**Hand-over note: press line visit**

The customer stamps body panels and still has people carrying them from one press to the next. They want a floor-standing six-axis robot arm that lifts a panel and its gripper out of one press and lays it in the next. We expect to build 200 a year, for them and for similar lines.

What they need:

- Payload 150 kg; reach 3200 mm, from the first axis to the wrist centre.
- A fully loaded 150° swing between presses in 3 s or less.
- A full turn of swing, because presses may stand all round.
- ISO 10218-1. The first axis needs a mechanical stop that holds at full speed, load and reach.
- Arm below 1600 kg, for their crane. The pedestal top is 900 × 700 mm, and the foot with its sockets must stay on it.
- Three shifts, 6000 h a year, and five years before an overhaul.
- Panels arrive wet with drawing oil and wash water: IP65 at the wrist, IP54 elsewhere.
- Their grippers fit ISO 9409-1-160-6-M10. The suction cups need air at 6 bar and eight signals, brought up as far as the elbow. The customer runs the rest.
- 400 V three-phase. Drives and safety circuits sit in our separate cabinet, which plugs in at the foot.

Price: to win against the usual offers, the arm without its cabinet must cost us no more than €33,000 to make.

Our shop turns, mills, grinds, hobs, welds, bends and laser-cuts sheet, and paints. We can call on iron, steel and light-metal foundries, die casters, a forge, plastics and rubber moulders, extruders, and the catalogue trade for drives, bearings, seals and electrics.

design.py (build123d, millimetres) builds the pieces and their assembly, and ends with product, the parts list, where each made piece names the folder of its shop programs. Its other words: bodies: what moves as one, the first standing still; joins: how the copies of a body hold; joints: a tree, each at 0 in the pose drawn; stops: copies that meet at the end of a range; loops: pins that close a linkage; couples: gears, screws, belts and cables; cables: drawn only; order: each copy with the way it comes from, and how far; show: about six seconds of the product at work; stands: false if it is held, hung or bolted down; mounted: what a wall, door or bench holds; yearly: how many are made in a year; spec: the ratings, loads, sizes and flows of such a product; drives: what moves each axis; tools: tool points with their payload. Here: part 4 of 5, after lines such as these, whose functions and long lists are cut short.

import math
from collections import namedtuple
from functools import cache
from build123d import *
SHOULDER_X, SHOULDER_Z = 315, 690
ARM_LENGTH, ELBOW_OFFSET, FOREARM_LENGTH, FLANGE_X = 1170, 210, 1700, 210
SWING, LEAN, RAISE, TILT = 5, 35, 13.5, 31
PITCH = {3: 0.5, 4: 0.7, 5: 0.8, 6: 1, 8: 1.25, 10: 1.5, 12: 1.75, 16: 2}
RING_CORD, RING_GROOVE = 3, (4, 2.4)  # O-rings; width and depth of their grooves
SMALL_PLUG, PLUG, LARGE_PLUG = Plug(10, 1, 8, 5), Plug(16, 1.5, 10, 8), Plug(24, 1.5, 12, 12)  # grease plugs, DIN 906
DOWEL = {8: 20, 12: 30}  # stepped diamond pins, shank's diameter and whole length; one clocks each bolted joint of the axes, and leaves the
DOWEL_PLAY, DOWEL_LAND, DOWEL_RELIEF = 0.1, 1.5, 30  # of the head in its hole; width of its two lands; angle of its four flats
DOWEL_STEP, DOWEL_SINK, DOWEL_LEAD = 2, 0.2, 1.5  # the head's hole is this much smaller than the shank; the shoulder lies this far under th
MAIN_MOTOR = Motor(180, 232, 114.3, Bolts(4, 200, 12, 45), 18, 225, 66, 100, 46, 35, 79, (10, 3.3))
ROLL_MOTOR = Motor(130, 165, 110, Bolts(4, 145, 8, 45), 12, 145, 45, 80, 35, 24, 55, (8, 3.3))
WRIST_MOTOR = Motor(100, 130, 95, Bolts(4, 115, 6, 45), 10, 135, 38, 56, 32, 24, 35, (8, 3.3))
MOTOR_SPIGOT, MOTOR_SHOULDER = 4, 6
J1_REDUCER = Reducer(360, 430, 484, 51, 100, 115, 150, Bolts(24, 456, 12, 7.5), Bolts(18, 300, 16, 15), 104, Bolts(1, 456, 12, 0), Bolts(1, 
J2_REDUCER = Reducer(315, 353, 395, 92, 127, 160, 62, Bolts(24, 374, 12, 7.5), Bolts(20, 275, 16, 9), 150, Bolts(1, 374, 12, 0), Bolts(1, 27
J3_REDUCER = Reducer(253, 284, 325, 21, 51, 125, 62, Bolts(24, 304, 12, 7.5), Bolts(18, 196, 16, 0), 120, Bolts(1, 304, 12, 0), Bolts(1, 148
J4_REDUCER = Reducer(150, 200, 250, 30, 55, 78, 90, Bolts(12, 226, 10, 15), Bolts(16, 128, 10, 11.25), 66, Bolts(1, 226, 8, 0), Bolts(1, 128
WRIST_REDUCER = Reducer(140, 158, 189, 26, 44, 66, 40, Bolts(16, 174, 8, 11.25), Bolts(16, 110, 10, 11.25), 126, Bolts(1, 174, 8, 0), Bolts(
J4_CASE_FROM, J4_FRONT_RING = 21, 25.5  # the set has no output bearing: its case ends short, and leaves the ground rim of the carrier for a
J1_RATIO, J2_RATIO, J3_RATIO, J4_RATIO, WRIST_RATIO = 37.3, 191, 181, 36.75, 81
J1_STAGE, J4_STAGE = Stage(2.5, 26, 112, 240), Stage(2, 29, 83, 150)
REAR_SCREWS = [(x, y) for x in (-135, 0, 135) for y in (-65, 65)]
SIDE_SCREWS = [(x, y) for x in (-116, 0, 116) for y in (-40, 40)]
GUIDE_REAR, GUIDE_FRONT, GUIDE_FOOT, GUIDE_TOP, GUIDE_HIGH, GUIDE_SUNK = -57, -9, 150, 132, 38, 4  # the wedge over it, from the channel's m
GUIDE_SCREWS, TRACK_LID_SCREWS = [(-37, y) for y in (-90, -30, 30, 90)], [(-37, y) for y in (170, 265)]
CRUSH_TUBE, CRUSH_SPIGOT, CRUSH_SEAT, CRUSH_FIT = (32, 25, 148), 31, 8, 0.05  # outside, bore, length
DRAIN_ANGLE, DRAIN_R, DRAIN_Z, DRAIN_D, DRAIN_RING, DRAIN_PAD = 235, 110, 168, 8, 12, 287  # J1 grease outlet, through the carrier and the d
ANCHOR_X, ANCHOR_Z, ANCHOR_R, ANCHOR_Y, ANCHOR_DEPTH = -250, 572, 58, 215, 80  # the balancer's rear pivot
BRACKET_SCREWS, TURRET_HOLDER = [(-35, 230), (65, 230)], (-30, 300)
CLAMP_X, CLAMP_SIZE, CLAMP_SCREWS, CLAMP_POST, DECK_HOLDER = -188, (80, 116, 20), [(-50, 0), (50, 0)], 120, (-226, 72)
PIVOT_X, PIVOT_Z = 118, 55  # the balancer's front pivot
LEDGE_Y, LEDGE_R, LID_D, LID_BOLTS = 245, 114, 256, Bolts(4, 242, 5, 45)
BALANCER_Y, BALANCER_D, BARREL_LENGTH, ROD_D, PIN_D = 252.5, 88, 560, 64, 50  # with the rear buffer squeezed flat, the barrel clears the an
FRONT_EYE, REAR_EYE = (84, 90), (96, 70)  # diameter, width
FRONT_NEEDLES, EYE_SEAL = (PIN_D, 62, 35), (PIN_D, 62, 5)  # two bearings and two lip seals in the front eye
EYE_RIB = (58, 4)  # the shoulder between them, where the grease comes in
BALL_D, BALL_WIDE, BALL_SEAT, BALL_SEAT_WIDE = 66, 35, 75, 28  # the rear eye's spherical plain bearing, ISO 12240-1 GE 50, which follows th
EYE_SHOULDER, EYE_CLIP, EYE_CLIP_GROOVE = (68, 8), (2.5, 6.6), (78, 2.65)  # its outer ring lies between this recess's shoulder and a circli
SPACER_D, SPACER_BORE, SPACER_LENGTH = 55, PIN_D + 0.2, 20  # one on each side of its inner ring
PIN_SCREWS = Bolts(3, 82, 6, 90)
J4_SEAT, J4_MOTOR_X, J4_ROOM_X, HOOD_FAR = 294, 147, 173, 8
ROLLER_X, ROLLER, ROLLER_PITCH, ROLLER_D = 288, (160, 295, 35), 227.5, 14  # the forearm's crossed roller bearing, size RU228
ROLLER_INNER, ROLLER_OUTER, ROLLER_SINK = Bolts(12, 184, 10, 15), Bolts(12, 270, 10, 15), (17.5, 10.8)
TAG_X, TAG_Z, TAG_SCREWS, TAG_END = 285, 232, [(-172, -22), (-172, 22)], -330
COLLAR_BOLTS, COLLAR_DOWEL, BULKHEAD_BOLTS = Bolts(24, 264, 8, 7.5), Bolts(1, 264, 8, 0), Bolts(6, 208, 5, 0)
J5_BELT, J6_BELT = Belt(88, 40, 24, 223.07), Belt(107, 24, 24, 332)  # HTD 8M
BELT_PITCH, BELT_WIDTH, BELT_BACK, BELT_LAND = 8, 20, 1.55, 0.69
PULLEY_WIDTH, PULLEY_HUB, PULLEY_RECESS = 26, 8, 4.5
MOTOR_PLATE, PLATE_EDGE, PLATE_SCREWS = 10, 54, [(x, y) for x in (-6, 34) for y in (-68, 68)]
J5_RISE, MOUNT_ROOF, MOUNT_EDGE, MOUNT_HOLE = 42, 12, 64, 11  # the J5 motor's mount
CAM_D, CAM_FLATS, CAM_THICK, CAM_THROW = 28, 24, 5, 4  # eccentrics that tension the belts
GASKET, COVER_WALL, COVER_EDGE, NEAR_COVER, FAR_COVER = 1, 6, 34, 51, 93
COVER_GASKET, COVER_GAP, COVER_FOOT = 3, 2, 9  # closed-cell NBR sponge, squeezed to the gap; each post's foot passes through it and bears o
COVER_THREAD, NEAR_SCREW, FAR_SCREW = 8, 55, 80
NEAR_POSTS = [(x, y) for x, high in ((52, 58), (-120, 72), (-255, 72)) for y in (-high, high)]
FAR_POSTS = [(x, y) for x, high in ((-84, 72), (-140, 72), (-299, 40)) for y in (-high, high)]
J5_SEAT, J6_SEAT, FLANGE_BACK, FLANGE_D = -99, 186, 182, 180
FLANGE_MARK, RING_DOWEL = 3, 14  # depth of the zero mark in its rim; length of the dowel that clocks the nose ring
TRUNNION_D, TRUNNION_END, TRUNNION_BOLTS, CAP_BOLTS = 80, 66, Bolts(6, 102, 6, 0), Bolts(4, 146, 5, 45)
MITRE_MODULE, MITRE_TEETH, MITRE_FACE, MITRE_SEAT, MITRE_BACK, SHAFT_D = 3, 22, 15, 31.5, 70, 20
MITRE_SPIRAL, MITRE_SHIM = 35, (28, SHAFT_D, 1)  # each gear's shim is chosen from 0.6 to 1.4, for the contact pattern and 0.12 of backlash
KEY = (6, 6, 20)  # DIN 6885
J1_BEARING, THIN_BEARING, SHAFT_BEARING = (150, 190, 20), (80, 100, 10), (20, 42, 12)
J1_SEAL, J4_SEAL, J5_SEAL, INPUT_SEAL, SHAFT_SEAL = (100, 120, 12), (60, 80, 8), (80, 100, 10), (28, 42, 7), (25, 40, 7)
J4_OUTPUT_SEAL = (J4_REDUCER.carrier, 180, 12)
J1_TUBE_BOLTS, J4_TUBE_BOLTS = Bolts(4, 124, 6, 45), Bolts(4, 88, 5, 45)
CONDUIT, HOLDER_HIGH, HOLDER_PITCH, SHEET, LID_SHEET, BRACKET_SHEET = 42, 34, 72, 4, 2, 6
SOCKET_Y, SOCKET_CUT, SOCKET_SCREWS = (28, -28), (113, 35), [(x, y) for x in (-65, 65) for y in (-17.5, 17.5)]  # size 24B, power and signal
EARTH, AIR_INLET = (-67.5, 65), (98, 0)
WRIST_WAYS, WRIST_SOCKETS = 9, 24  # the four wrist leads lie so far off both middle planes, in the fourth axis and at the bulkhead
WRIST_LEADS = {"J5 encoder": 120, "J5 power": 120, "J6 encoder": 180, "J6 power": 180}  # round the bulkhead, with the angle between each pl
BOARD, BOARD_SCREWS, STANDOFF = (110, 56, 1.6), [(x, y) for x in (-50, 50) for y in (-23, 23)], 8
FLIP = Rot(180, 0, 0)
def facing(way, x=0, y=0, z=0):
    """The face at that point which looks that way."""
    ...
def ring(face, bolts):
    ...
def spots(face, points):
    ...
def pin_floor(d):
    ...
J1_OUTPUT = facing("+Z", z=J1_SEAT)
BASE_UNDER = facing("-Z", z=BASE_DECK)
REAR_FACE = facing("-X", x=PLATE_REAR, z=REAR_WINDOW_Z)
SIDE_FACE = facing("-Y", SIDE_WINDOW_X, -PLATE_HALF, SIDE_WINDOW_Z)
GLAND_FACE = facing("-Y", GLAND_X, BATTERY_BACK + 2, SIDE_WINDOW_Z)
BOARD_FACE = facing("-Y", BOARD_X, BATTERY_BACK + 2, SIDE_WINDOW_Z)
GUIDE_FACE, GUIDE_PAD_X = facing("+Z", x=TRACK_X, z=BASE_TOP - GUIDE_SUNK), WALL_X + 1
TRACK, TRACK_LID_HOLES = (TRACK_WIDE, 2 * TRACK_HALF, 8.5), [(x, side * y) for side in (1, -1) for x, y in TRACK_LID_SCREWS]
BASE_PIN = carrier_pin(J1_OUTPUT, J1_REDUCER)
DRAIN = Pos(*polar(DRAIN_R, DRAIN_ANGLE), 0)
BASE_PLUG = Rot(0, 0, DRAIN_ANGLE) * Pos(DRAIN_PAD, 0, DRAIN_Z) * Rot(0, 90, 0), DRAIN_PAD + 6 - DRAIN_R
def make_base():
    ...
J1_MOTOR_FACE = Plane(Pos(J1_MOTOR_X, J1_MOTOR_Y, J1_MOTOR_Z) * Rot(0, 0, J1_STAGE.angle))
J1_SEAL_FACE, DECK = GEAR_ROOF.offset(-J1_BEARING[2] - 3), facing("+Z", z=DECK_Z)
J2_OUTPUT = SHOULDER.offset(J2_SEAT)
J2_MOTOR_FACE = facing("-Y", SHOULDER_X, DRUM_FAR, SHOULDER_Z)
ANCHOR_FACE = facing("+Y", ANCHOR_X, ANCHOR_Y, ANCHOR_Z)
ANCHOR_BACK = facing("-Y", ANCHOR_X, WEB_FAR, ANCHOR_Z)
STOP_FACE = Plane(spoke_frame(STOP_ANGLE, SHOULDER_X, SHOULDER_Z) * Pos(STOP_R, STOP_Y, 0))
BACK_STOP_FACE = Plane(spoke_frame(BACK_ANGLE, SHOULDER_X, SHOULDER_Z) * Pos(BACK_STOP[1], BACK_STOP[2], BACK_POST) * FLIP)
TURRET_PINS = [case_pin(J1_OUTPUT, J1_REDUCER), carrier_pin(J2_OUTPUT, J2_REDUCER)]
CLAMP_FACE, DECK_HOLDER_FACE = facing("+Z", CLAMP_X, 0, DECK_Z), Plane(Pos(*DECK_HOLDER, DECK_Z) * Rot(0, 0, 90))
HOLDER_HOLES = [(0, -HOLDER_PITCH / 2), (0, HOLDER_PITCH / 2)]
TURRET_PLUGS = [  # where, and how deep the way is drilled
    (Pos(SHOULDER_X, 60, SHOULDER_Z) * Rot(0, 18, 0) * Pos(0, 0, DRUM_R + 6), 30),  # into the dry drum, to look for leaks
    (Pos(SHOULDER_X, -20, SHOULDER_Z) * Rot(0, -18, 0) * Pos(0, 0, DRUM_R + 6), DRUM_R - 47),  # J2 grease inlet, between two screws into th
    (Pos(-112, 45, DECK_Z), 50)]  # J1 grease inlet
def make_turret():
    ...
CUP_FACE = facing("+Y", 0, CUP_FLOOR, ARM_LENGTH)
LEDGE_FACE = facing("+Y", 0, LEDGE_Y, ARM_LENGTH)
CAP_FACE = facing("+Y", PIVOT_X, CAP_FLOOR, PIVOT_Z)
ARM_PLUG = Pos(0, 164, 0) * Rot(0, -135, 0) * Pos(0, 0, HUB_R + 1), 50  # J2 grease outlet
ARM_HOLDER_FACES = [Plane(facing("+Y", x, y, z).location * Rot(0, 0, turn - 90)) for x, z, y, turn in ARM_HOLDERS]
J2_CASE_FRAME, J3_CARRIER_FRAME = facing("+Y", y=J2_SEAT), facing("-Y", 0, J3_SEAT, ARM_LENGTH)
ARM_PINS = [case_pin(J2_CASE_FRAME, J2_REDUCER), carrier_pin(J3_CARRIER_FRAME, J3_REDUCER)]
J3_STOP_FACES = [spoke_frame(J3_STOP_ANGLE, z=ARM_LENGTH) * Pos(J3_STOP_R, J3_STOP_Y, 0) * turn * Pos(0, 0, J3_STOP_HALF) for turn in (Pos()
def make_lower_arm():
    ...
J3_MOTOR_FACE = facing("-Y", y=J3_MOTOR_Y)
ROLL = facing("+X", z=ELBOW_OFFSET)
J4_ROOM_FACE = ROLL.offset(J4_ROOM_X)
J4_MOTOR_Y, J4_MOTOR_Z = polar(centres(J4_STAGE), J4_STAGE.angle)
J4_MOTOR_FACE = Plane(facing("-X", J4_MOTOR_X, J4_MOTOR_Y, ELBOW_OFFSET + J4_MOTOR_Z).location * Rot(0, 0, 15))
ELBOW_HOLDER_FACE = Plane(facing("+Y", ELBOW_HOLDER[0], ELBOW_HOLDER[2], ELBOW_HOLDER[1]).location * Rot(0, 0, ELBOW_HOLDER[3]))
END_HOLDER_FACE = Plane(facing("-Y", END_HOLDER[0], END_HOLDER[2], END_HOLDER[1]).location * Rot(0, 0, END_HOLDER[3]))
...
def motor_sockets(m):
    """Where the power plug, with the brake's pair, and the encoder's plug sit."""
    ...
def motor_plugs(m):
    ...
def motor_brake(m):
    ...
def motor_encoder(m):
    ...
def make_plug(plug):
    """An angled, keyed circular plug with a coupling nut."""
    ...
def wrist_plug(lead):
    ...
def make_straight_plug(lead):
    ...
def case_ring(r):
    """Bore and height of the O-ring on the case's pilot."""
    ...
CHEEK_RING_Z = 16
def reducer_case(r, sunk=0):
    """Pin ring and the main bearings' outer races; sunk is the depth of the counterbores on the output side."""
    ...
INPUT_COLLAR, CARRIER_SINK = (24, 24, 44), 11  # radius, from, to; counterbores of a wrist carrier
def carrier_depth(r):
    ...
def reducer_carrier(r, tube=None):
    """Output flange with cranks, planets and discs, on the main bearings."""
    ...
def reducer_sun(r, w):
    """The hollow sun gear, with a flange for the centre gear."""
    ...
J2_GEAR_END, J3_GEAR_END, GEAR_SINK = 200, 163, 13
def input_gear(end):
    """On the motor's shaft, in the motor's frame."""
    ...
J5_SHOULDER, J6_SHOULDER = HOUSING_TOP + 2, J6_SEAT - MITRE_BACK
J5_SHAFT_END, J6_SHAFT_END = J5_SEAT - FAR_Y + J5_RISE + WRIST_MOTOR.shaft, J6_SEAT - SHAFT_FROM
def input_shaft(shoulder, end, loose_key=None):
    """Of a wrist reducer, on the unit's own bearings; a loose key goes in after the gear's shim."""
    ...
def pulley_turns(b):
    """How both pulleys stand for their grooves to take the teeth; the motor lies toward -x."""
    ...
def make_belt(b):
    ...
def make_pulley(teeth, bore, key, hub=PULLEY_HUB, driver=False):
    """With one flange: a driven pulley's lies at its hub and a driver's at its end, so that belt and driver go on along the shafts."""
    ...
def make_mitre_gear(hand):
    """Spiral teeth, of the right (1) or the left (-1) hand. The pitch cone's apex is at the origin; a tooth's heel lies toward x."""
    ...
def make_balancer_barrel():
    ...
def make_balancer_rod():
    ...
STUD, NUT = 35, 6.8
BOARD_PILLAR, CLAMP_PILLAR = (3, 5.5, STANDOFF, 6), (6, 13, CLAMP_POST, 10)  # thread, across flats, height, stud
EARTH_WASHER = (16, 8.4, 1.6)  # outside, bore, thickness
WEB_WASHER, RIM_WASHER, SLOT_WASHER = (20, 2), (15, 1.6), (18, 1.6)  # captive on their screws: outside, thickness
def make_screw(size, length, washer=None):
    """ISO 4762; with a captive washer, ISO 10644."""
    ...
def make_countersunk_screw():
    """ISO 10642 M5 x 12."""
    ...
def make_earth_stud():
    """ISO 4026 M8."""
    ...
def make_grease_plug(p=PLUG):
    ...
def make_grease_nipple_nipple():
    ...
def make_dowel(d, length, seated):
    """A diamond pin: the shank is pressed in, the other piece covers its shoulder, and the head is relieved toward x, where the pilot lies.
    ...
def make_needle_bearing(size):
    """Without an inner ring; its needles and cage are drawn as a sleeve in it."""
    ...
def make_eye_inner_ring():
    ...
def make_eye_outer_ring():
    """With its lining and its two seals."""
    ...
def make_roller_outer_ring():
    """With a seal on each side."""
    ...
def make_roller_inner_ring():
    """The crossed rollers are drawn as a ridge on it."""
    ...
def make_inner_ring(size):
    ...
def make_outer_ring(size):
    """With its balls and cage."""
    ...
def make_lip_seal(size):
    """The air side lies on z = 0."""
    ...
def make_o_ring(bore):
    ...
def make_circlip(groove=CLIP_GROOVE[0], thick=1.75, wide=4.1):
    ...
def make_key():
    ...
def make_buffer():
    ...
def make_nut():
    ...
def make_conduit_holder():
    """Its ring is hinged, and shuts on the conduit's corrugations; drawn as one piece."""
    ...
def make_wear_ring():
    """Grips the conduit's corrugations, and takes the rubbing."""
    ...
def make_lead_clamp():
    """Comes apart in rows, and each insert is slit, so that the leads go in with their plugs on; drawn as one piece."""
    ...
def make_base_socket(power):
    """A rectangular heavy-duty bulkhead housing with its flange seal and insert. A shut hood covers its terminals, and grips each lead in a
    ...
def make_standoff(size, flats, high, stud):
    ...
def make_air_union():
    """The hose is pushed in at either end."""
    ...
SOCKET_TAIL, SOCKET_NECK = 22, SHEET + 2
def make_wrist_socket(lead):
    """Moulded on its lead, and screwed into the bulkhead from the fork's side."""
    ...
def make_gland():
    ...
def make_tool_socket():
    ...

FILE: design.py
# ---------------------------------------------------------------- The links' frames
J1 = Rot(0, 0, 180)
BASE = J1 * Rot(0, 0, SWING)
J2 = J1 * Pos(SHOULDER_X, 0, SHOULDER_Z) * Rot(0, -LEAN, 0)
J3 = J2 * Pos(0, 0, ARM_LENGTH) * Rot(0, LEAN - RAISE, 0)
J4 = J3 * Pos(0, 0, ELBOW_OFFSET)
FORK = J4 * Pos(FOREARM_LENGTH, 0, 0)
J5 = FORK * Rot(0, TILT, 0)


def on(frame, face, lift=0, turn=0):
    """A place on a face of a link."""
    return frame * face.location * Pos(0, 0, lift) * Rot(0, 0, turn)


def around(place, bolts, lift=0):
    return ring(Plane(place).offset(lift), bolts)


def across(place, points, lift=0):
    return spots(Plane(place).offset(lift), points)


# Reducers
J1_CARRIER, J1_CASE = on(BASE, J1_OUTPUT), on(J1, J1_OUTPUT)
J2_CARRIER, J2_CASE = on(J1, J2_OUTPUT), on(J2, J2_CASE_FRAME)
J3_CARRIER, J3_CASE = on(J2, J3_CARRIER_FRAME), on(J3, J3_CASE_FRAME)
J4_DRIVE, J5_DRIVE, J6_DRIVE = on(J3, J4_FRAME), on(FORK, J5_OUTPUT), on(J5, J6_FRAME)
J5_CARRIER = on(J5, J5_OUTPUT)
CASES = {"J1": (J1_REDUCER, J1_CASE), "J2": (J2_REDUCER, J2_CASE), "J3": (J3_REDUCER, J3_CASE), "J4": (J4_REDUCER, J4_DRIVE), "J6": (WRIST_REDUCER, J6_DRIVE)}
CASE_SINK, ROLLER_PLACE = 13, on(J3, ROLLER_FACE)
PINS = [  # body, and the casting or flange that each dowel is pressed into
    (body, host, frame * place, d) for body, host, frame, pins in (
        ("base", "Base", BASE, [BASE_PIN]), ("turret", "Turret", J1, TURRET_PINS), ("lower arm", "Lower arm", J2, ARM_PINS), ("elbow", "Elbow", J3, ELBOW_PINS),
        ("forearm", "Forearm tube", J4 * ALONG, [TUBE_PIN]), ("forearm", "Fork", FORK, FORK_PINS), ("wrist", "Wrist body", J5, WRIST_PINS),
        ("flange", "Tool flange", on(J5, facing("+X"), FLANGE_BACK), [FLANGE_PIN])) for place, d in pins]

# Spur stages: a tooth of the wheel stands in a gap of the pinion
J1_SUN, J4_SUN = J1_CASE * Rot(0, 0, J1_STAGE.angle), J4_DRIVE * Rot(0, 0, -J4_STAGE.angle)
J1_GEAR, J4_GEAR = J1_SUN * Pos(0, 0, J1_WHEEL.sun_seat), J4_SUN * Pos(0, 0, J4_WHEEL.sun_seat)
J1_RACE, J4_RACE = J1_GEAR * Pos(0, 0, J1_WHEEL.shoulder), J4_GEAR * Pos(0, 0, J4_WHEEL.shoulder)

# Motors
J1_MOTOR, J2_MOTOR, J3_MOTOR = on(J1, J1_MOTOR_FACE) * FLIP, on(J1, J2_MOTOR_FACE) * FLIP, on(J3, J3_MOTOR_FACE, 0, 90) * FLIP
J4_MOTOR = on(J3, J4_MOTOR_FACE, 0, -90) * FLIP
J5_MOTOR, J6_MOTOR = on(FORK, FAR_FACE) * Pos(J5_MOTOR_X, 0, J5_RISE), on(FORK, NEAR_FACE) * Pos(J6_MOTOR_X, 0, 0)
MAIN_MOTORS, WRIST_MOTORS = [J1_MOTOR, J2_MOTOR, J3_MOTOR], [J5_MOTOR, J6_MOTOR]
J1_ROTOR = on(J1, J1_MOTOR_FACE, 0, 180 + 180 / J1_STAGE.pinion) * FLIP
J4_ROTOR = on(J3, ROLL, J4_MOTOR_X) * Pos(J4_MOTOR_Y, J4_MOTOR_Z) * Rot(0, 0, J4_STAGE.angle + 180 + 180 / J4_STAGE.pinion)
J5_ROTOR, J6_ROTOR = J5_MOTOR * Rot(0, 0, pulley_turns(J5_BELT)[1]), J6_MOTOR * Rot(0, 0, pulley_turns(J6_BELT)[1])


def plug_place(motor, m, socket, swivel):
    return motor * motor_sockets(m)[socket] * Rot(0, 0, swivel)


POWER_PLUGS = [plug_place(J1_MOTOR, MAIN_MOTOR, 0, -90), plug_place(J2_MOTOR, MAIN_MOTOR, 0, 180), plug_place(J3_MOTOR, MAIN_MOTOR, 0, 0), plug_place(J4_MOTOR, ROLL_MOTOR, 0, -90)]
SIGNAL_PLUGS = [plug_place(J1_MOTOR, MAIN_MOTOR, 1, 0), plug_place(J2_MOTOR, MAIN_MOTOR, 1, 180), plug_place(J3_MOTOR, MAIN_MOTOR, 1, 0), plug_place(J4_MOTOR, ROLL_MOTOR, 1, 180),
                plug_place(J5_MOTOR, WRIST_MOTOR, 1, 155), plug_place(J6_MOTOR, WRIST_MOTOR, 1, 180)]
MEDIUM_PLUGS = [plug_place(J5_MOTOR, WRIST_MOTOR, 0, 205), plug_place(J6_MOTOR, WRIST_MOTOR, 0, 180)]

# Wrist drives
BELT_PLANE, J5_HUB = MOTOR_SHOULDER + PULLEY_HUB + PULLEY_WIDTH / 2, 3
J5_INPUT = J5_DRIVE * Rot(0, 0, pulley_turns(J5_BELT)[0])
CROSS = on(FORK, facing("+Y"), 0, pulley_turns(J6_BELT)[0])
J6_MITRE = on(J5, facing("+X"), 0, TILT + 180 / MITRE_TEETH - pulley_turns(J6_BELT)[0])
J6_INPUT = J6_MITRE * Pos(0, 0, J6_SEAT) * FLIP
WASHER_SEAT = WRIST_MOTOR.shaft + 0.5
END_WASHERS = [J4_ROTOR * Pos(0, 0, ROLL_MOTOR.shaft + 1), J5_ROTOR * Pos(0, 0, WASHER_SEAT), J6_ROTOR * Pos(0, 0, WASHER_SEAT), J5_INPUT * Pos(0, 0, J5_SHAFT_END + 0.5),
               CROSS * Pos(0, 0, SHAFT_TO + 0.5), CROSS * Pos(0, 0, MITRE_SEAT) * FLIP, J6_MITRE * Pos(0, 0, MITRE_SEAT) * FLIP]
SHAFT_RACES = [CROSS * Pos(0, 0, y) for y in (MITRE_BACK, OUTER_BEARING_Y)]
J5_RACE = on(J5, BARREL_NEAR, -22)
TOOL = on(J5, facing("+X"), FLANGE_BACK)
CAMS, BULKHEAD = [FORK * place for place in CAM_SCREWS], on(FORK, SPIGOT_END, GASKET)
WRIST_PORTS = dict(zip(WRIST_LEADS, across(BULKHEAD, square(WRIST_SOCKETS))))
KEYS = [*[CROSS * key_seat(z).location for z in KEY_PLACES], J6_MITRE * key_seat(KEY_PLACES[0]).location]

# Balancer
FRONT_PIVOT, REAR_PIVOT = J2 * Pos(PIVOT_X, BALANCER_Y, PIVOT_Z), J1 * Pos(ANCHOR_X, BALANCER_Y, ANCHOR_Z)
STROKE = REAR_PIVOT.position - FRONT_PIVOT.position
BARREL, ROD = (Plane(pivot.position, STROKE.cross(Vector(0, 1, 0)), STROKE).location for pivot in (FRONT_PIVOT, REAR_PIVOT))
FRONT_SIDES, REAR_BALL = [FRONT_PIVOT * facing(way).location for way in ("+Y", "-Y")], REAR_PIVOT * facing("+Y").location
EYE_FACES = [side * Pos(0, 0, FRONT_EYE[1] / 2) for side in FRONT_SIDES]

# Lids, brackets and the conduit's fittings
CONNECTORS, BATTERIES = on(BASE, REAR_FACE, GASKET), on(BASE, SIDE_FACE, GASKET)
BOARD_SEAT, EARTH_PLACE = on(BASE, BOARD_FACE), CONNECTORS * Pos(*EARTH, SHEET)
GUIDE, TURRET_BRACKET, TAG_PLACE = on(BASE, GUIDE_FACE), on(J1, DECK), on(J3, TAG_FACE)
TRACK_LIDS = [GUIDE, GUIDE * Pos(0, 0, SHEET) * FLIP]
NIPPLES = [GUIDE * GUIDE_NIPPLE, on(J2, CAP_FACE) * nipple_seat(FRONT_WAY)]
HOLDER_PLATES = [*[on(J2, face) for face in ARM_HOLDER_FACES], on(J3, ELBOW_HOLDER_FACE)]
HOLDERS = [on(J1, DECK_HOLDER_FACE), TURRET_BRACKET * Pos(*TURRET_HOLDER, BRACKET_SHEET), *[place * Pos(0, 0, SHEET) for place in HOLDER_PLATES], on(J3, END_HOLDER_FACE)]
CLAMP = on(J1, CLAMP_FACE, CLAMP_POST)
BUFFERS = [on(J1, STOP_FACE), on(J1, BACK_STOP_FACE), *[J2 * place for place in J3_STOP_FACES]]
AIR_UNIONS = [CONNECTORS * Pos(*AIR_INLET, SHEET), TAG_PLACE * Pos(*TAG_AIR, BRACKET_SHEET)]
WEAR_RINGS = [J1 * Pos(262, 520, 694) * Rot(0, -9, 0), J2 * Pos(-68, 355, 1250) * Rot(0, 8, 0) * Rot(10, 0, 0)]
GREASE_PLUGS = [frame * place for frame, plugs in ((BASE, [BASE_PLUG]), (J1, TURRET_PLUGS), (J2, [ARM_PLUG]), (J3, ELBOW_PLUGS[1:]), (J5, WRIST_PLUGS)) for place, *_ in plugs]
FILL_PLUG, J5_PLUGS = J3 * ELBOW_PLUGS[0][0], [J5_DRIVE * place for place in HOUSING_PLUGS]

# ---------------------------------------------------------------- Screws: where their heads bear
Screws = namedtuple("Screws", "size length body places washer", defaults=[None])


def case_screws(place, r, sunk=0):
    return around(place * FLIP, r.case_bolts, -r.flange_from - sunk)


def motor_screws(place, m):
    return around(place * FLIP, m.bolts, m.flange)


def wheel_screws(place, w):
    return around(place, w.bolts, w.teeth_to - w.sink)


def end_screws(k):
    return [END_WASHERS[k] * Pos(0, 0, SMALL_WASHER[2])]


def through_screws(place):
    return around(place, WRIST_REDUCER.carrier_bolts, WRIST_REDUCER.length - CARRIER_SINK)


SCREWS = {
    "J1 carrier screw": Screws(16, 60, "base", around(on(BASE, BASE_UNDER), J1_REDUCER.carrier_bolts, -2)),
    "J1 tube screw": Screws(6, 16, "base", around(J1_CARRIER * FLIP, J1_TUBE_BOLTS, J1_TUBE.flange)),
    "Guide screw": Screws(12, 45, "base", across(GUIDE, GUIDE_SCREWS, GUIDE_HIGH - GUIDE_SINK)),
    "Track lid screw": Screws(6, 16, "base", across(GUIDE, TRACK_LID_HOLES, SHEET)),
    "Connector plate screw": Screws(6, 16, "base", across(CONNECTORS, REAR_SCREWS, SHEET)),
    "Socket screw": Screws(4, 8, "base", across(CONNECTORS, socket_screws(), SHEET + 4)),
    "Battery lid screw": Screws(6, 16, "base", across(BATTERIES, SIDE_SCREWS, SHEET)),
    "Board screw": Screws(3, 6, "base", across(BOARD_SEAT, BOARD_SCREWS, STANDOFF + BOARD[2])),
    "J1 case screw": Screws(12, 55, "turret", case_screws(J1_CASE, J1_REDUCER, CASE_SINK)),
    "J1 gear screw": Screws(8, 40, "j1 sun", wheel_screws(J1_GEAR, J1_WHEEL)),
    "J1 pinion screw": Screws(12, 30, "j1 rotor", [J1_ROTOR * Pos(0, 0, MAIN_MOTOR.shaft + 1 + LARGE_WASHER[2])]),
    "J1 motor screw": Screws(12, 35, "turret", motor_screws(J1_MOTOR, MAIN_MOTOR)),
    "J2 carrier screw": Screws(16, 65, "turret", around(on(J1, J2_MOTOR_FACE), J2_REDUCER.carrier_bolts)),
    "J2 motor screw": Screws(12, 35, "turret", motor_screws(J2_MOTOR, MAIN_MOTOR)),
    "J2 gear screw": Screws(12, 130, "j2 rotor", [J2_MOTOR * Pos(0, 0, J2_GEAR_END - GEAR_SINK)]),
    "Rear pin screw": Screws(16, 70, "turret", [on(J1, ANCHOR_BACK)]),
    "Bracket screw": Screws(8, 20, "turret", across(TURRET_BRACKET, BRACKET_SCREWS, BRACKET_SHEET)),
    "Turret holder screw": Screws(6, 14, "turret", across(HOLDERS[1], HOLDER_HOLES, 8)),
    "Deck holder screw": Screws(6, 16, "turret", across(HOLDERS[0], HOLDER_HOLES, 8)),

    "Clamp screw": Screws(6, 30, "turret", across(CLAMP, CLAMP_SCREWS, CLAMP_SIZE[2])),
    "J2 case screw": Screws(12, 55, "lower arm", case_screws(J2_CASE, J2_REDUCER)),
    "Front pin screw": Screws(6, 20, "lower arm", around(on(J2, CAP_FACE), PIN_SCREWS, PIN_FLANGE - PIN_SINK)),
    "J3 carrier screw": Screws(16, 65, "lower arm", around(on(J2, CUP_FACE), J3_REDUCER.carrier_bolts)),
    "Head lid screw": Screws(5, 10, "lower arm", around(on(J2, LEDGE_FACE), LID_BOLTS, LID_SHEET)),
    "Arm holder screw": Screws(6, 20, "lower arm", [p for holder in HOLDERS[2:4] for p in across(holder, HOLDER_HOLES, 8)]),
    "J3 case screw": Screws(12, 40, "elbow", case_screws(J3_CASE, J3_REDUCER, CASE_SINK)),
    "J3 motor screw": Screws(12, 35, "elbow", motor_screws(J3_MOTOR, MAIN_MOTOR)),
    "J3 gear screw": Screws(12, 90, "j3 rotor", [J3_MOTOR * Pos(0, 0, J3_GEAR_END - GEAR_SINK)]),
    "J4 case screw": Screws(10, 50, "elbow", [J4_DRIVE * place * Pos(0, 0, -SEAL_RING_SINK) for place in SEAL_RING_HOLES]),
    "J4 gear screw": Screws(6, 25, "j4 sun", wheel_screws(J4_GEAR, J4_WHEEL)),
    "J4 pinion screw": Screws(6, 16, "j4 rotor", end_screws(0)),
    "J4 motor screw": Screws(8, 25, "elbow", motor_screws(J4_MOTOR, ROLL_MOTOR)),
    "Elbow holder screw": Screws(6, 20, "elbow", across(HOLDERS[4], HOLDER_HOLES, 8)),
    "End holder screw": Screws(6, 16, "elbow", across(HOLDERS[5], HOLDER_HOLES, 8)),
    "Outer ring screw": Screws(10, 45, "elbow", around(ROLLER_PLACE, ROLLER_OUTER, ROLLER[2] - ROLLER_SINK[1])),
    "Socket bracket screw": Screws(6, 16, "elbow", across(TAG_PLACE, TAG_SCREWS, BRACKET_SHEET)),
    "J4 tube screw": Screws(5, 16, "forearm", around(J4_DRIVE * FLIP, J4_TUBE_BOLTS, J4_TUBE.flange)),
    "J4 carrier screw": Screws(10, 90, "forearm", around(on(J4 * ALONG, TUBE_WEB_FACE), J4_REDUCER.carrier_bolts, WEB_WASHER[1]), WEB_WASHER),
    "Inner ring screw": Screws(10, 65, "forearm", around(on(J4 * ALONG, TUBE_WEB_FACE), ROLLER_INNER, WEB_WASHER[1]), WEB_WASHER),
    "Bulkhead screw": Screws(5, 16, "forearm", around(BULKHEAD, BULKHEAD_BOLTS, SHEET)),
    "Collar screw": Screws(8, 40, "forearm", around(on(J4 * ALONG, TUBE_COLLAR_BACK), COLLAR_BOLTS, RIM_WASHER[1]), RIM_WASHER),
    "J5 case screw": Screws(8, 65, "forearm", around(J5_DRIVE, WRIST_REDUCER.case_bolts, HOUSING_RIM + RIM_WASHER[1]), RIM_WASHER),
    "J5 motor screw": Screws(6, 25, "forearm", motor_screws(J5_MOTOR, WRIST_MOTOR)),
    "J6 motor screw": Screws(6, 20, "forearm", motor_screws(J6_MOTOR, WRIST_MOTOR)),
    "J5 mount screw": Screws(6, 70, "forearm", across(J5_MOTOR, PLATE_SCREWS, MOUNT_ROOF + SLOT_WASHER[1]), SLOT_WASHER),
    "J6 plate screw": Screws(6, 25, "forearm", across(J6_MOTOR, PLATE_SCREWS, MOTOR_PLATE + SLOT_WASHER[1]), SLOT_WASHER),
    "J5 cam screw": Screws(6, 16, "forearm", [CAMS[0] * Pos(0, 0, CAM_THICK)]),
    "J6 cam screw": Screws(6, 16, "forearm", [CAMS[1] * Pos(0, 0, CAM_THICK)]),
    "Trunnion screw": Screws(6, 16, "forearm", around(on(FORK, NEAR_FACE), TRUNNION_BOLTS, TRUNNION_FLANGE - TRUNNION_SINK)),
    "Left cover screw": Screws(5, NEAR_SCREW, "forearm", across(on(FORK, NEAR_FACE), NEAR_POSTS, NEAR_SCREW - COVER_THREAD)),
    "Right cover screw": Screws(5, FAR_SCREW, "forearm", across(on(FORK, FAR_FACE), FAR_POSTS, FAR_SCREW - COVER_THREAD)),
    "J5 rotor screw": Screws(6, 16, "j5 rotor", end_screws(1)),
    "J6 rotor screw": Screws(6, 16, "j6 rotor", end_screws(2)),
    "J5 input screw": Screws(6, 16, "j5 input", end_screws(3)),
    "Cross pulley screw": Screws(6, 16, "cross shaft", end_screws(4)),
    "Cross gear screw": Screws(6, 16, "cross shaft", end_screws(5)),
    "J6 input screw": Screws(6, 16, "j6 input", end_screws(6)),
    "J5 carrier screw": Screws(10, 75, "wrist", through_screws(J5_CARRIER)),
    "Nose screw": Screws(8, 45, "wrist", around(on(J5, NOSE_FACE), WRIST_REDUCER.case_bolts, RING_STEP + RING_WEB)),
    "Wrist cap screw": Screws(5, 16, "wrist", around(on(J5, BACK_FACE), CAP_BOLTS, CAP_THICK)),
    "Flange screw": Screws(10, 70, "flange", through_screws(J6_DRIVE)),
}


def screws(name):
    return [place * make_screw(SCREWS[name].size, SCREWS[name].length, SCREWS[name].washer) for place in SCREWS[name].places]


def case_o_ring(joint):
    reducer, place = CASES[joint]
    bore, z = case_ring(reducer)
    return place * Pos(0, 0, z) * make_o_ring(bore)


def face_o_ring(place, reducer):
    return place * Pos(0, 0, RING_GROOVE[1] / 2) * make_o_ring(reducer.face_ring)


def dowels(size):
    return [place * Pos(0, 0, -pin_floor(d)) * make_dowel(d, DOWEL[d], pin_floor(d)) for _, _, place, d in PINS if d == size]


if __name__ == "__main__":
    assembly = Compound(children=[
        # Base
        BASE * make_base(),  # Base-1
        GUIDE * make_stop_guide(),  # Stop guide-1
        GUIDE * make_stop_slider(),  # Stop slider-1
        *[on(GUIDE, face, -CRUSH_SEAT) * make_crush_tube() for face in CRUSH_FACES],  # Crush tube
        *[place * make_track_lid() for place in TRACK_LIDS],  # Track lid
        on(BASE, REAR_FACE) * make_connector_gasket(),  # Connector gasket-1
        CONNECTORS * make_connector_plate(),  # Connector plate-1
        CONNECTORS * Pos(0, SOCKET_Y[0], SHEET) * make_base_socket(True),  # Base socket-1
        CONNECTORS * Pos(0, SOCKET_Y[1], SHEET) * make_base_socket(False),  # Signal socket-1
        EARTH_PLACE * Pos(0, 0, STUD - 17) * make_earth_stud(),  # Earth stud-1
        *[EARTH_PLACE * Pos(0, 0, z) * make_nut() for z in (0, NUT + EARTH_WASHER[2])],  # Earth nut
        EARTH_PLACE * Pos(0, 0, NUT) * sleeve(*EARTH_WASHER),  # Earth washer-1
        on(BASE, GLAND_FACE) * make_gland(),  # Gland-1
        on(BASE, SIDE_FACE) * make_battery_gasket(),  # Battery gasket-1
        BATTERIES * make_battery_lid(),  # Battery lid-1
        *[place * make_standoff(*BOARD_PILLAR) for place in across(BOARD_SEAT, BOARD_SCREWS)],  # Standoff
        BOARD_SEAT * Pos(0, 0, STANDOFF) * make_battery_board(),  # Battery board-1
        # First axis
        J1_CARRIER * reducer_carrier(J1_REDUCER, J1_TUBE),  # J1 carrier-1
        J1_CASE * reducer_case(J1_REDUCER, CASE_SINK),  # J1 case-1
        J1_SUN * reducer_sun(J1_REDUCER, J1_WHEEL),  # J1 sun-1
        case_o_ring("J1"),  # J1 case O-ring-1
        J1_GEAR * make_j1_centre_gear(),  # J1 centre gear-1
        J1_RACE * make_inner_ring(J1_BEARING),  # J1 bearing inner ring-1
        J1_RACE * make_outer_ring(J1_BEARING),  # J1 bearing outer ring-1
        J1_CARRIER * make_j1_cable_tube(),  # J1 cable tube-1
        face_o_ring(J1_CARRIER, J1_REDUCER),  # J1 face O-ring-1
        J1_CARRIER * DRAIN * Pos(0, 0, RING_GROOVE[1] / 2) * make_o_ring(DRAIN_RING),  # Drain O-ring-1
        on(J1, J1_SEAL_FACE, -J1_SEAL[2] - 2) * make_lip_seal(J1_SEAL),  # J1 seal-1
        J1_ROTOR * make_j1_pinion(),  # J1 pinion-1
        J1_ROTOR * Pos(0, 0, MAIN_MOTOR.shaft + 1) * make_pinion_washer(),  # Pinion washer-1
        J1 * make_turret(),  # Turret-1
        # Motors
        *[place * motor_stator(MAIN_MOTOR) for place in MAIN_MOTORS],  # Main stator
        *[place * motor_rotor(MAIN_MOTOR) for place in (J1_ROTOR, J2_MOTOR, J3_MOTOR)],  # Main rotor
        *[place * motor_brake(MAIN_MOTOR) for place in MAIN_MOTORS],  # Main brake
        *[place * motor_encoder(MAIN_MOTOR) for place in MAIN_MOTORS],  # Main encoder
        *[place * Pos(0, 0, -RING_GROOVE[1] / 2) * make_o_ring(motor_ring(MAIN_MOTOR)) for place in MAIN_MOTORS],  # Main motor O-ring
        J4_MOTOR * motor_stator(ROLL_MOTOR),  # Roll stator-1
        J4_ROTOR * motor_rotor(ROLL_MOTOR),  # Roll rotor-1
        J4_MOTOR * motor_brake(ROLL_MOTOR),  # Roll brake-1
        J4_MOTOR * motor_encoder(ROLL_MOTOR),  # Roll encoder-1
        J4_MOTOR * Pos(0, 0, -RING_GROOVE[1] / 2) * make_o_ring(motor_ring(ROLL_MOTOR)),  # Roll motor O-ring-1
        *[place * motor_stator(WRIST_MOTOR) for place in WRIST_MOTORS],  # Wrist stator
        *[place * motor_rotor(WRIST_MOTOR) for place in (J5_ROTOR, J6_ROTOR)],  # Wrist rotor
        *[place * motor_brake(WRIST_MOTOR) for place in WRIST_MOTORS],  # Wrist brake
        *[place * motor_encoder(WRIST_MOTOR) for place in WRIST_MOTORS],  # Wrist encoder
        *[place * make_plug(POWER_PLUG) for place in POWER_PLUGS],  # Large plug
        *[place * make_plug(MEDIUM_PLUG) for place in MEDIUM_PLUGS],  # Medium plug
        *[place * make_plug(SIGNAL_PLUG) for place in SIGNAL_PLUGS],  # Small plug
        # Second axis and balancer
        J2_CARRIER * reducer_carrier(J2_REDUCER),  # J2 carrier-1
        J2_CASE * reducer_case(J2_REDUCER),  # J2 case-1
        J2_MOTOR * input_gear(J2_GEAR_END),  # J2 input gear-1
        case_o_ring("J2"),  # J2 case O-ring-1
        face_o_ring(J2_CARRIER, J2_REDUCER),  # J2 face O-ring-1
        J2 * make_lower_arm(),  # Lower arm-1
        BARREL * make_balancer_barrel(),  # Balancer barrel-1
        ROD * make_balancer_rod(),  # Balancer rod-1
        *[side * Pos(0, 0, EYE_RIB[1] / 2) * make_needle_bearing(FRONT_NEEDLES) for side in FRONT_SIDES],  # Front eye bearing
        *[face * Pos(0, 0, -0.5) * FLIP * make_lip_seal(EYE_SEAL) for face in EYE_FACES],  # Eye seal
        REAR_BALL * make_eye_inner_ring(),  # Rear eye bearing inner ring-1
        REAR_BALL * make_eye_outer_ring(),  # Rear eye bearing outer ring-1
        REAR_BALL * Pos(0, 0, BALL_SEAT_WIDE / 2) * make_circlip(EYE_CLIP_GROOVE[0], *EYE_CLIP),  # Eye circlip-1
        on(J1, ANCHOR_FACE, SPACER_LENGTH) * FLIP * make_eye_spacer(),  # Eye spacer-1
        on(J1, ANCHOR_FACE, SPACER_LENGTH + BALL_WIDE) * make_eye_spacer(),  # Eye spacer-2
        on(J2, CAP_FACE) * make_front_pin(),  # Front pin-1
        on(J2, CAP_FACE, PIN_FLANGE) * make_pivot_cap(),  # Pivot cap-1
        on(J2, CAP_FACE, PIN_FLANGE + SHEET - 0.1) * make_countersunk_screw(),  # Cap screw-1
        on(J1, ANCHOR_FACE) * make_rear_pin(),  # Rear pin-1
        *[place * make_buffer() for place in BUFFERS],  # Buffer
        # Third axis
        J3_CARRIER * reducer_carrier(J3_REDUCER),  # J3 carrier-1
        J3_CASE * reducer_case(J3_REDUCER, CASE_SINK),  # J3 case-1
        J3_MOTOR * input_gear(J3_GEAR_END),  # J3 input gear-1
        case_o_ring("J3"),  # J3 case O-ring-1
        face_o_ring(J3_CARRIER, J3_REDUCER),  # J3 face O-ring-1
        on(J2, LEDGE_FACE) * make_head_lid(),  # Head lid-1
        J3 * make_elbow(),  # Elbow-1
        # Fourth axis
        J4_DRIVE * reducer_carrier(J4_REDUCER, J4_TUBE),  # J4 carrier-1
        J4_DRIVE * reducer_case(J4_REDUCER),  # J4 case-1
        J4_SUN * reducer_sun(J4_REDUCER, J4_WHEEL),  # J4 sun-1
        case_o_ring("J4"),  # J4 case O-ring-1
        J4_DRIVE * Pos(0, 0, J4_FRONT_RING) * make_o_ring(case_ring(J4_REDUCER)[0]),  # J4 case O-ring-2
        J4_DRIVE * make_j4_seal_ring(),  # J4 seal ring-1
        J4_DRIVE * Pos(0, 0, SEAL_RING_SEAT) * make_lip_seal(J4_OUTPUT_SEAL),  # J4 output seal-1
        J4_GEAR * make_j4_centre_gear(),  # J4 centre gear-1
        *[place * make_inner_ring(THIN_BEARING) for place in (J4_RACE, J5_RACE)],  # Thin bearing inner ring
        *[place * make_outer_ring(THIN_BEARING) for place in (J4_RACE, J5_RACE)],  # Thin bearing outer ring
        J4_DRIVE * make_j4_cable_tube(),  # J4 cable tube-1
        face_o_ring(J4_DRIVE, J4_REDUCER),  # J4 face O-ring-1
        on(J3, J4_ROOM_FACE, -THIN_BEARING[2] - J4_SEAL[2] - 3) * make_lip_seal(J4_SEAL),  # J4 seal-1
        J4_ROTOR * make_j4_pinion(),  # J4 pinion-1
        ROLLER_PLACE * make_roller_outer_ring(),  # Forearm bearing outer ring-1
        ROLLER_PLACE * make_roller_inner_ring(),  # Forearm bearing inner ring-1
        J4 * ALONG * make_forearm_tube(),  # Forearm tube-1
        on(FORK, SPIGOT_END) * make_bulkhead_gasket(),  # Bulkhead gasket-1
        BULKHEAD * make_bulkhead(),  # Bulkhead-1
        WRIST_PORTS["J5 encoder"] * make_wrist_socket("J5 encoder"),  # J5 encoder socket-1
        WRIST_PORTS["J5 encoder"] * Pos(0, 0, SOCKET_NECK) * make_straight_plug("J5 encoder"),  # J5 encoder plug-1
        WRIST_PORTS["J5 power"] * make_wrist_socket("J5 power"),  # J5 power socket-1
        WRIST_PORTS["J5 power"] * Pos(0, 0, SOCKET_NECK) * make_straight_plug("J5 power"),  # J5 power plug-1
        WRIST_PORTS["J6 encoder"] * make_wrist_socket("J6 encoder"),  # J6 encoder socket-1
        WRIST_PORTS["J6 encoder"] * Pos(0, 0, SOCKET_NECK) * make_straight_plug("J6 encoder"),  # J6 encoder plug-1
        WRIST_PORTS["J6 power"] * make_wrist_socket("J6 power"),  # J6 power socket-1
        WRIST_PORTS["J6 power"] * Pos(0, 0, SOCKET_NECK) * make_straight_plug("J6 power"),  # J6 power plug-1
        FORK * make_fork(),  # Fork-1
        # Fifth axis
        *[place * reducer_case(WRIST_REDUCER) for place in (J5_DRIVE, J6_DRIVE)],  # Wrist case
        *[place * reducer_carrier(WRIST_REDUCER) for place in (J5_CARRIER, J6_DRIVE)],  # Wrist carrier
        *[face_o_ring(place, WRIST_REDUCER) for place in (J5_CARRIER, J6_DRIVE)],  # Wrist face O-ring
        *[J5_DRIVE * Pos(0, 0, z) * make_o_ring(case_ring(WRIST_REDUCER)[0]) for z in (CHEEK_RING_Z, case_ring(WRIST_REDUCER)[1])],  # J5 case O-ring
        J5_DRIVE * make_j5_housing(),  # J5 housing-1
        J5_DRIVE * Pos(0, 0, HOUSING_ROOF + INPUT_SEAL[2]) * FLIP * make_lip_seal(INPUT_SEAL),  # J5 input seal-1
        *[place * make_grease_plug(SMALL_PLUG) for place in J5_PLUGS],  # Small grease plug
        J5_INPUT * input_shaft(J5_SHOULDER, J5_SHAFT_END),  # J5 input shaft-1
        J5_INPUT * Pos(0, 0, J5_SHOULDER) * make_pulley(J5_BELT.driven, SHAFT_D, (KEY[0], 2.8), J5_HUB),  # Large pulley-1
        *[place * Pos(0, 0, MOTOR_SHOULDER) * make_pulley(J5_BELT.driver, WRIST_MOTOR.shaft_d, WRIST_MOTOR.key, driver=True) for place in (J5_ROTOR, J6_ROTOR)],  # Motor pulley
        on(FORK, FAR_FACE, J5_RISE + BELT_PLANE, 180) * make_belt(J5_BELT),  # J5 belt-1
        J5_MOTOR * make_motor_mount(),  # Motor mount-1
        J6_MOTOR * make_motor_plate(),  # Motor plate-1
        *[place * make_tension_cam() for place in CAMS],  # Tension cam
        *[place * make_end_washer() for place in END_WASHERS],  # End washer
        on(FORK, NEAR_FACE) * make_trunnion(),  # Trunnion-1
        on(FORK, NEAR_FACE, -RING_GROOVE[1] / 2) * make_o_ring(TRUNNION_D),  # Trunnion O-ring-1
        on(J5, BARREL_NEAR, -0.5) * FLIP * make_lip_seal(J5_SEAL),  # J5 seal-1
        J5 * make_wrist_body(),  # Wrist body-1
        on(J5, BACK_FACE) * make_wrist_cap(),  # Wrist cap-1
        on(J5, BACK_FACE, (CAP_GROOVE[1] + CAP_GROOVE[2]) / 2) * make_o_ring(round(CAP_GROOVE[0])),  # Cap O-ring-1
        on(FORK, NEAR_FACE) * make_left_gasket(),  # Left gasket-1
        on(FORK, NEAR_FACE, COVER_GAP) * make_left_cover(),  # Left cover-1
        on(FORK, FAR_FACE) * make_right_gasket(),  # Right gasket-1
        on(FORK, FAR_FACE, COVER_GAP) * make_right_cover(),  # Right cover-1
        # Sixth axis
        on(FORK, NEAR_FACE, BELT_PLANE, 180) * make_belt(J6_BELT),  # J6 belt-1
        CROSS * Pos(0, 0, NEAR_Y + MOTOR_SHOULDER) * make_pulley(J6_BELT.driven, SHAFT_D, (KEY[0], 2.8)),  # Cross pulley-1
        CROSS * make_cross_shaft(),  # Cross shaft-1
        *[place * make_key() for place in KEYS],  # Key
        *[place * make_inner_ring(SHAFT_BEARING) for place in SHAFT_RACES],  # Shaft bearing inner ring
        *[place * make_outer_ring(SHAFT_BEARING) for place in SHAFT_RACES],  # Shaft bearing outer ring
        on(FORK, NEAR_FACE, MOTOR_SHOULDER) * make_circlip(),  # Circlip-1
        CROSS * Pos(0, 0, SEAL_FROM + SHAFT_SEAL[2]) * FLIP * make_lip_seal(SHAFT_SEAL),  # Shaft seal-1
        CROSS * make_mitre_gear(1),  # Mitre gear-1
        J6_MITRE * make_mitre_gear(-1),  # J6 mitre gear-1
        *[place * Pos(0, 0, MITRE_BACK - MITRE_SHIM[2]) * sleeve(*MITRE_SHIM) for place in (CROSS, J6_MITRE)],  # Gear shim

        J6_INPUT * input_shaft(J6_SHOULDER, J6_SHAFT_END, J6_SEAT - KEY_PLACES[0]),  # J6 input shaft-1
        case_o_ring("J6"),  # J6 case O-ring-1
        on(J5, NOSE_FACE) * make_nose_ring(),  # Nose ring-1
        on(J5, NOSE_FACE) * RING_PIN * FLIP * make_dowel(WRIST_REDUCER.case_dowel.size, RING_DOWEL, RING_WEB),  # Ring dowel-1
        TOOL * make_tool_flange(),  # Tool flange-1
        *[place * make_grease_plug() for place in GREASE_PLUGS],  # Grease plug
        FILL_PLUG * make_grease_plug(LARGE_PLUG),  # Large grease plug-1
        *[place * make_grease_nipple_nipple() for place in NIPPLES],  # Grease nipple
        *dowels(12),  # Large dowel
        *dowels(8),  # Small dowel
        # Harness
        TURRET_BRACKET * make_turret_bracket(),  # Turret bracket-1
        *[place * make_conduit_holder() for place in HOLDERS],  # Conduit holder
        *[place * make_wear_ring() for place in WEAR_RINGS],  # Wear ring
        *[place * make_holder_plate() for place in HOLDER_PLATES],  # Holder plate
        *[place * make_standoff(*CLAMP_PILLAR) for place in across(CLAMP, CLAMP_SCREWS, -CLAMP_POST)],  # Clamp post
        CLAMP * make_lead_clamp(),  # Lead clamp-1
        TAG_PLACE * make_socket_bracket(),  # Socket bracket-1
        TAG_PLACE * Pos(*TAG_SOCKET, BRACKET_SHEET) * make_tool_socket(),  # Tool socket-1
        *[place * make_air_union() for place in AIR_UNIONS],  # Air union
        # Screws
        *screws("J1 carrier screw"),  # J1 carrier screw
        *screws("J1 tube screw"),  # J1 tube screw
        *screws("Guide screw"),  # Guide screw
        *screws("Track lid screw"),  # Track lid screw
        *screws("Connector plate screw"),  # Connector plate screw
        *screws("Socket screw"),  # Socket screw
        *screws("Battery lid screw"),  # Battery lid screw
        *screws("Board screw"),  # Board screw
        *screws("J1 case screw"),  # J1 case screw
        *screws("J1 gear screw"),  # J1 gear screw
        *screws("J1 pinion screw"),  # J1 pinion screw
        *screws("J1 motor screw"),  # J1 motor screw
        *screws("J2 carrier screw"),  # J2 carrier screw
        *screws("J2 motor screw"),  # J2 motor screw
        *screws("J2 gear screw"),  # J2 gear screw
        *screws("Rear pin screw"),  # Rear pin screw
        *screws("Bracket screw"),  # Bracket screw
        *screws("Turret holder screw"),  # Turret holder screw
        *screws("Deck holder screw"),  # Deck holder screw
        *screws("Clamp screw"),  # Clamp screw
        *screws("J2 case screw"),  # J2 case screw
        *screws("Front pin screw"),  # Front pin screw
        *screws("J3 carrier screw"),  # J3 carrier screw
        *screws("Head lid screw"),  # Head lid screw
        *screws("Arm holder screw"),  # Arm holder screw
        *screws("J3 case screw"),  # J3 case screw
        *screws("J3 motor screw"),  # J3 motor screw
        *screws("J3 gear screw"),  # J3 gear screw
        *screws("J4 case screw"),  # J4 case screw
        *screws("J4 gear screw"),  # J4 gear screw
        *screws("J4 pinion screw"),  # J4 pinion screw
        *screws("J4 motor screw"),  # J4 motor screw
        *screws("Elbow holder screw"),  # Elbow holder screw
        *screws("End holder screw"),  # End holder screw
        *screws("Outer ring screw"),  # Outer ring screw
        *screws("Socket bracket screw"),  # Socket bracket screw
        *screws("J4 tube screw"),  # J4 tube screw
        *screws("J4 carrier screw"),  # J4 carrier screw
        *screws("Inner ring screw"),  # Inner ring screw
        *screws("Bulkhead screw"),  # Bulkhead screw
        *screws("Collar screw"),  # Collar screw
        *screws("J5 case screw"),  # J5 case screw
        *screws("J5 motor screw"),  # J5 motor screw
        *screws("J6 motor screw"),  # J6 motor screw
        *screws("J5 mount screw"),  # J5 mount screw
        *screws("J5 cam screw"),  # J5 cam screw
        *screws("J6 cam screw"),  # J6 cam screw
        *screws("J6 plate screw"),  # J6 plate screw
        *screws("Trunnion screw"),  # Trunnion screw
        *screws("Left cover screw"),  # Left cover screw
        *screws("Right cover screw"),  # Right cover screw
        *screws("J5 rotor screw"),  # J5 rotor screw
        *screws("J6 rotor screw"),  # J6 rotor screw
        *screws("J5 input screw"),  # J5 input screw
        *screws("Cross pulley screw"),  # Cross pulley screw
        *screws("Cross gear screw"),  # Cross gear screw
        *screws("J6 input screw"),  # J6 input screw
        *screws("J5 carrier screw"),  # J5 carrier screw
        *screws("Nose screw"),  # Nose screw
        *screws("Wrist cap screw"),  # Wrist cap screw
        *screws("Flange screw"),  # Flange screw
    ])


# ---------------------------------------------------------------- The product
def xyz(vector):
    return [round(v, 4) for v in Vector(vector)]


def out_of(place):
    return xyz(Plane(place).z_dir)


def copies(name, *numbers):
    return [f"{name}-{n}" for n in numbers or range(1, len(SCREWS[name].places) + 1)]


def first(*names):
    return [f"{name}-1" for name in names]


def made(material, finish):
    return {"material": material, "finish": finish}


def bought(name, material, finish, grams, **more):
    return {"bought": name, "material": material, "finish": finish, "grams": grams, **more}


def threads(places, size, depth, pitch=None, male=False):
    return [{"male": male, "d": size, "pitch": pitch or PITCH[size], "from": xyz(p.position), "to": xyz((p * Pos(0, 0, -depth)).position)} for p in places]


def diamond_pin(d, length, grams):
    return bought(f"diamond locating pin {d} x {length}, hardened and ground, shank p6, head {d - DOWEL_STEP - DOWEL_PLAY:g}", "bearing steel 100Cr6", "steel", grams)


def motor_pieces(name, m, sold_as, grams):
    sockets = [threads([place * Pos(0, 0, STUB)], plug[0], STUB, 1, True)[0] for place, plug in zip(motor_sockets(m), motor_plugs(m))]
    on_brake = 2 if m is WRIST_MOTOR else 1
    return {f"{name} stator": bought(sold_as, "electrical steel M400-50A", MOTOR_BLACK, round(0.58 * grams)),
            f"{name} rotor": bought(sold_as, "steel C45", "steel", round(0.24 * grams), threads=threads([Pos(0, 0, m.shaft)], end_screw(m), 2.5 * end_screw(m))),
            f"{name} brake": bought(sold_as, "steel C45", MOTOR_BLACK, round(0.16 * grams), threads=sockets[:on_brake]),
            f"{name} encoder": bought(sold_as, "aluminium A380", MOTOR_BLACK, round(0.02 * grams), threads=sockets[on_brake:])}


def plug_piece(plug, sold_as, grams):
    return bought(sold_as, "zinc", MOTOR_BLACK, grams, threads=threads([Pos(0, 0, STUB + 1)], plug[0], STUB + 1, 1))


def carrier_threads(r, tube=None):
    face = facing("-Z")
    return threads(ring(face, r.carrier_bolts), r.carrier_bolts.size, carrier_depth(r)) + (threads(ring(face, tube.bolts), tube.bolts.size, 12) if tube else [])


def sun_threads(r, w):
    return threads(ring(Plane.XY.offset(w.sun_seat), w.bolts), w.bolts.size, w.sun_seat - r.length - 2)


def gearing(sold_as, grams, finish="steel", **more):
    return bought(sold_as, "bearing steel 100Cr6", finish, grams, **more)


def grease_plug(p, grams):
    return bought(f"taper screw plug DIN906 M{p.size}x{p.pitch}, steel, hexagon socket {p.key}", MILD, "blackened steel", grams, threads=threads([Pos()], p.size, p.length, p.pitch, True))


def pillar(size, flats, high, stud, material, finish, grams):
    return bought(f"hexagon pillar M{size} x {high} with a stud of {stud}, {flats} across flats", material, finish, grams,
                  threads=[*threads([Pos()], size, stud, male=True), *threads([Pos(0, 0, high)], size, 2 * size)])


def screw_piece(name, s):
    if not s.washer:
        return {"bought": f"ISO4762 M{s.size}x{s.length}", **({"finish": YELLOW} if name in PAINTED_OVER else {})}
    return bought(f"socket head screw with captive washer ISO 10644 M{s.size}x{s.length}, 12.9, washer {s.washer[0]} x {s.washer[1]}", "alloy steel 42CrMo4",
                  YELLOW if name in PAINTED_OVER else "blackened steel", round(0.00785 * make_screw(s.size, s.length, s.washer).volume), threads=threads([Pos(0, 0, -s.washer[1])], s.size, s.length - s.washer[1], male=True))


def wrist_connectors(lead):
    """Power and signals differ in their threads, and the two axes in their keys."""
    plug = wrist_plug(lead)
    kind = f"M{plug[0]}, coded {WRIST_LEADS[lead]} degrees, {POWER_POLES if plug is MEDIUM_PLUG else SIGNAL_POLES}"
    return {f"{lead} plug": plug_piece(plug, f"straight circular plug {kind}", 35),
            f"{lead} socket": bought(f"panel socket {kind}, on a moulded lead, thread M20 with sealing ring, IP67", "zinc", "steel", 40,
                                     threads=[*threads([Pos(0, 0, SOCKET_NECK)], 20, SOCKET_NECK, 1.5, True), *threads([Pos(0, 0, SOCKET_NECK + STUB)], plug[0], STUB, 1, True)])}


def mitre_piece(hand):
    return bought(f"spiral mitre gear module {MITRE_MODULE}, {MITRE_TEETH} teeth, {MITRE_SPIRAL} degrees {hand} hand, bore {SHAFT_D}, keyway, case-hardened and ground",
                  "case-hardening steel 16MnCr5", "steel", 520)


def needle_bearing(size, rating, grams):
    return gearing("needle roller bearing NK {0}/{2}, {0} x {1} x {2}, without inner ring, {3} kN".format(*size, rating), grams)


def o_ring(bore):
    return {"bought": f"ORING {bore}x{RING_CORD}"}


def lip_seal(size, grams):
    return bought("rotary shaft seal {} x {} x {}, type A, nbr".format(*size), "rubber", "black rubber", grams)


def belt_piece(b):
    return bought(f"timing belt round-tooth {BELT_PITCH} mm, {BELT_WIDTH} wide, endless, {b.teeth * BELT_PITCH} long, {b.teeth} teeth", "rubber", "black rubber", round(0.77 * b.teeth), flexible=True)


def pulley_piece(teeth, bore, grams):
    return bought(f"timing pulley HTD 8M, {teeth} teeth, {BELT_WIDTH} mm belt, one flange, bore {bore}, keyway", "steel C45", "blackened steel", grams)


YELLOW, BLACK, MOTOR_BLACK = "#fbb614 paint", "#202022 paint", "#2c2c2e paint"
IRON, ALLOY = "ductile iron", "aluminium A356"
GEAR_STEEL, PIN_STEEL, MILD = "alloy steel 42CrMo4", "case-hardening steel 16MnCr5", "mild steel S235"
MADE = {
    "Base": made(IRON, YELLOW), "Turret": made(IRON, YELLOW), "Lower arm": made(IRON, YELLOW), "Elbow": made(IRON, YELLOW), "Wrist body": made(ALLOY, YELLOW),
    "Forearm tube": made(ALLOY, YELLOW), "Fork": made(ALLOY, YELLOW), "Left cover": made(ALLOY, YELLOW), "Right cover": made(ALLOY, YELLOW),
    "J1 pinion": made(GEAR_STEEL, "steel"), "J4 pinion": made(GEAR_STEEL, "steel"), "J1 centre gear": made(GEAR_STEEL, "steel"), "J4 centre gear": made(GEAR_STEEL, "steel"),
    "J1 cable tube": made("steel C45", "steel"), "J4 cable tube": made("steel C45", "steel"), "Trunnion": made("steel C45", "steel"), "Cross shaft": made("steel C45", "steel"),
    "Front pin": made(PIN_STEEL, "blackened steel"), "Rear pin": made(PIN_STEEL, "blackened steel"), "Tool flange": made("alloy steel 42CrMo4", "blackened steel"),
    "Pivot cap": made(MILD, BLACK), "Nose ring": made("steel C45", YELLOW), "Wrist cap": made("aluminium 6061-T6", YELLOW),
    "Stop guide": made("steel C45", YELLOW), "Stop slider": made("alloy steel 42CrMo4", YELLOW), "Motor plate": made(MILD, "zinc steel"),
    "End washer": made(MILD, "zinc steel"), "Pinion washer": made(MILD, "zinc steel"),
    "Connector plate": made(MILD, YELLOW), "Battery lid": made(MILD, YELLOW), "Head lid": made(MILD, YELLOW), "Turret bracket": made(MILD, BLACK), "Socket bracket": made(MILD, "#55565a paint"),
    "Connector gasket": made("rubber NBR", "black rubber"), "Battery gasket": made("rubber NBR", "black rubber"),
    "Left gasket": made("foam", "black rubber"), "Right gasket": made("foam", "black rubber"), "Battery board": made("FR4", "green plastic"),
    "Bulkhead": made(MILD, "zinc steel"), "Bulkhead gasket": made("rubber NBR", "black rubber"), "J5 housing": made("aluminium 6061-T6", "aluminium"),
    "Motor mount": made("aluminium 6061-T6", "aluminium"), "Tension cam": made(MILD, "zinc steel"), "Crush tube": made(MILD, "zinc steel"), "Holder plate": made(MILD, BLACK),
    "J4 seal ring": made("steel C45", "steel"), "Track lid": made(MILD, YELLOW), "Eye spacer": made("steel C45", "blackened steel"),
}
J1_UNIT, J2_UNIT = f"hollow cycloidal reducer 4900 N m, ratio {J1_RATIO}", f"cycloidal reducer 7000 N m, ratio {J2_RATIO}, tilting moment 15000 N m, 30000 in an emergency stop"
J3_UNIT, J4_UNIT = f"cycloidal reducer 5000 N m, ratio {J3_RATIO}", f"hollow cycloidal reducer 1200 N m, ratio {J4_RATIO}, component set"
ROLLER_BEARING = "bolted crossed roller bearing 160 x 295 x 35, greased and sealed on both sides, static 173 kN"
POWER_POLES, SIGNAL_POLES = "6 poles and earth, 630 V 14 A, 28 A for 5 s", "12 poles, 30 V 2 A"
SEALED_HOOD = "coded, with a shut rear hood and a seal for each lead, IP65"
WRIST_UNIT, BALANCER = f"cycloidal reducer 900 N m, ratio {WRIST_RATIO}", "nitrogen balancing cylinder 43 to 53 kN, stroke 100, with eyes and filling valve"
BALL_JOINT = f"spherical plain bearing GE {PIN_D}, {PIN_D} x {BALL_SEAT} x {BALL_WIDE}, lined with PTFE fabric, sealed on both sides, needs no grease, 440 kN"
BIG_BEARING, SLIM_BEARING = "thin section bearing 150 x 190 x 20, radial, 61 kN, clearance C3", "thin section bearing 80 x 100 x 10, radial, 15 kN, clearance C4"
BOUGHT = {
    **motor_pieces("Main", MAIN_MOTOR, "servo motor 400 V 7.5 kW 48 N m, 120 at peak, 3100 rpm at most, with 24 V brake of 72 N m and absolute encoder", 37000),
    **motor_pieces("Roll", ROLL_MOTOR, "servo motor 400 V 3 kW 14.3 N m, 43 at peak, 3000 rpm at most, with 24 V brake of 25 N m and absolute encoder", 12500),
    **motor_pieces("Wrist", WRIST_MOTOR, "servo motor 400 V 2.5 kW 8 N m, 24 at peak, 4500 rpm at most, with 24 V brake of 10 N m and absolute encoder", 7500),
    "Large plug": plug_piece(POWER_PLUG, "angled circular plug M23, keyed, 630 V 30 A, 60 A for 5 s", 160),
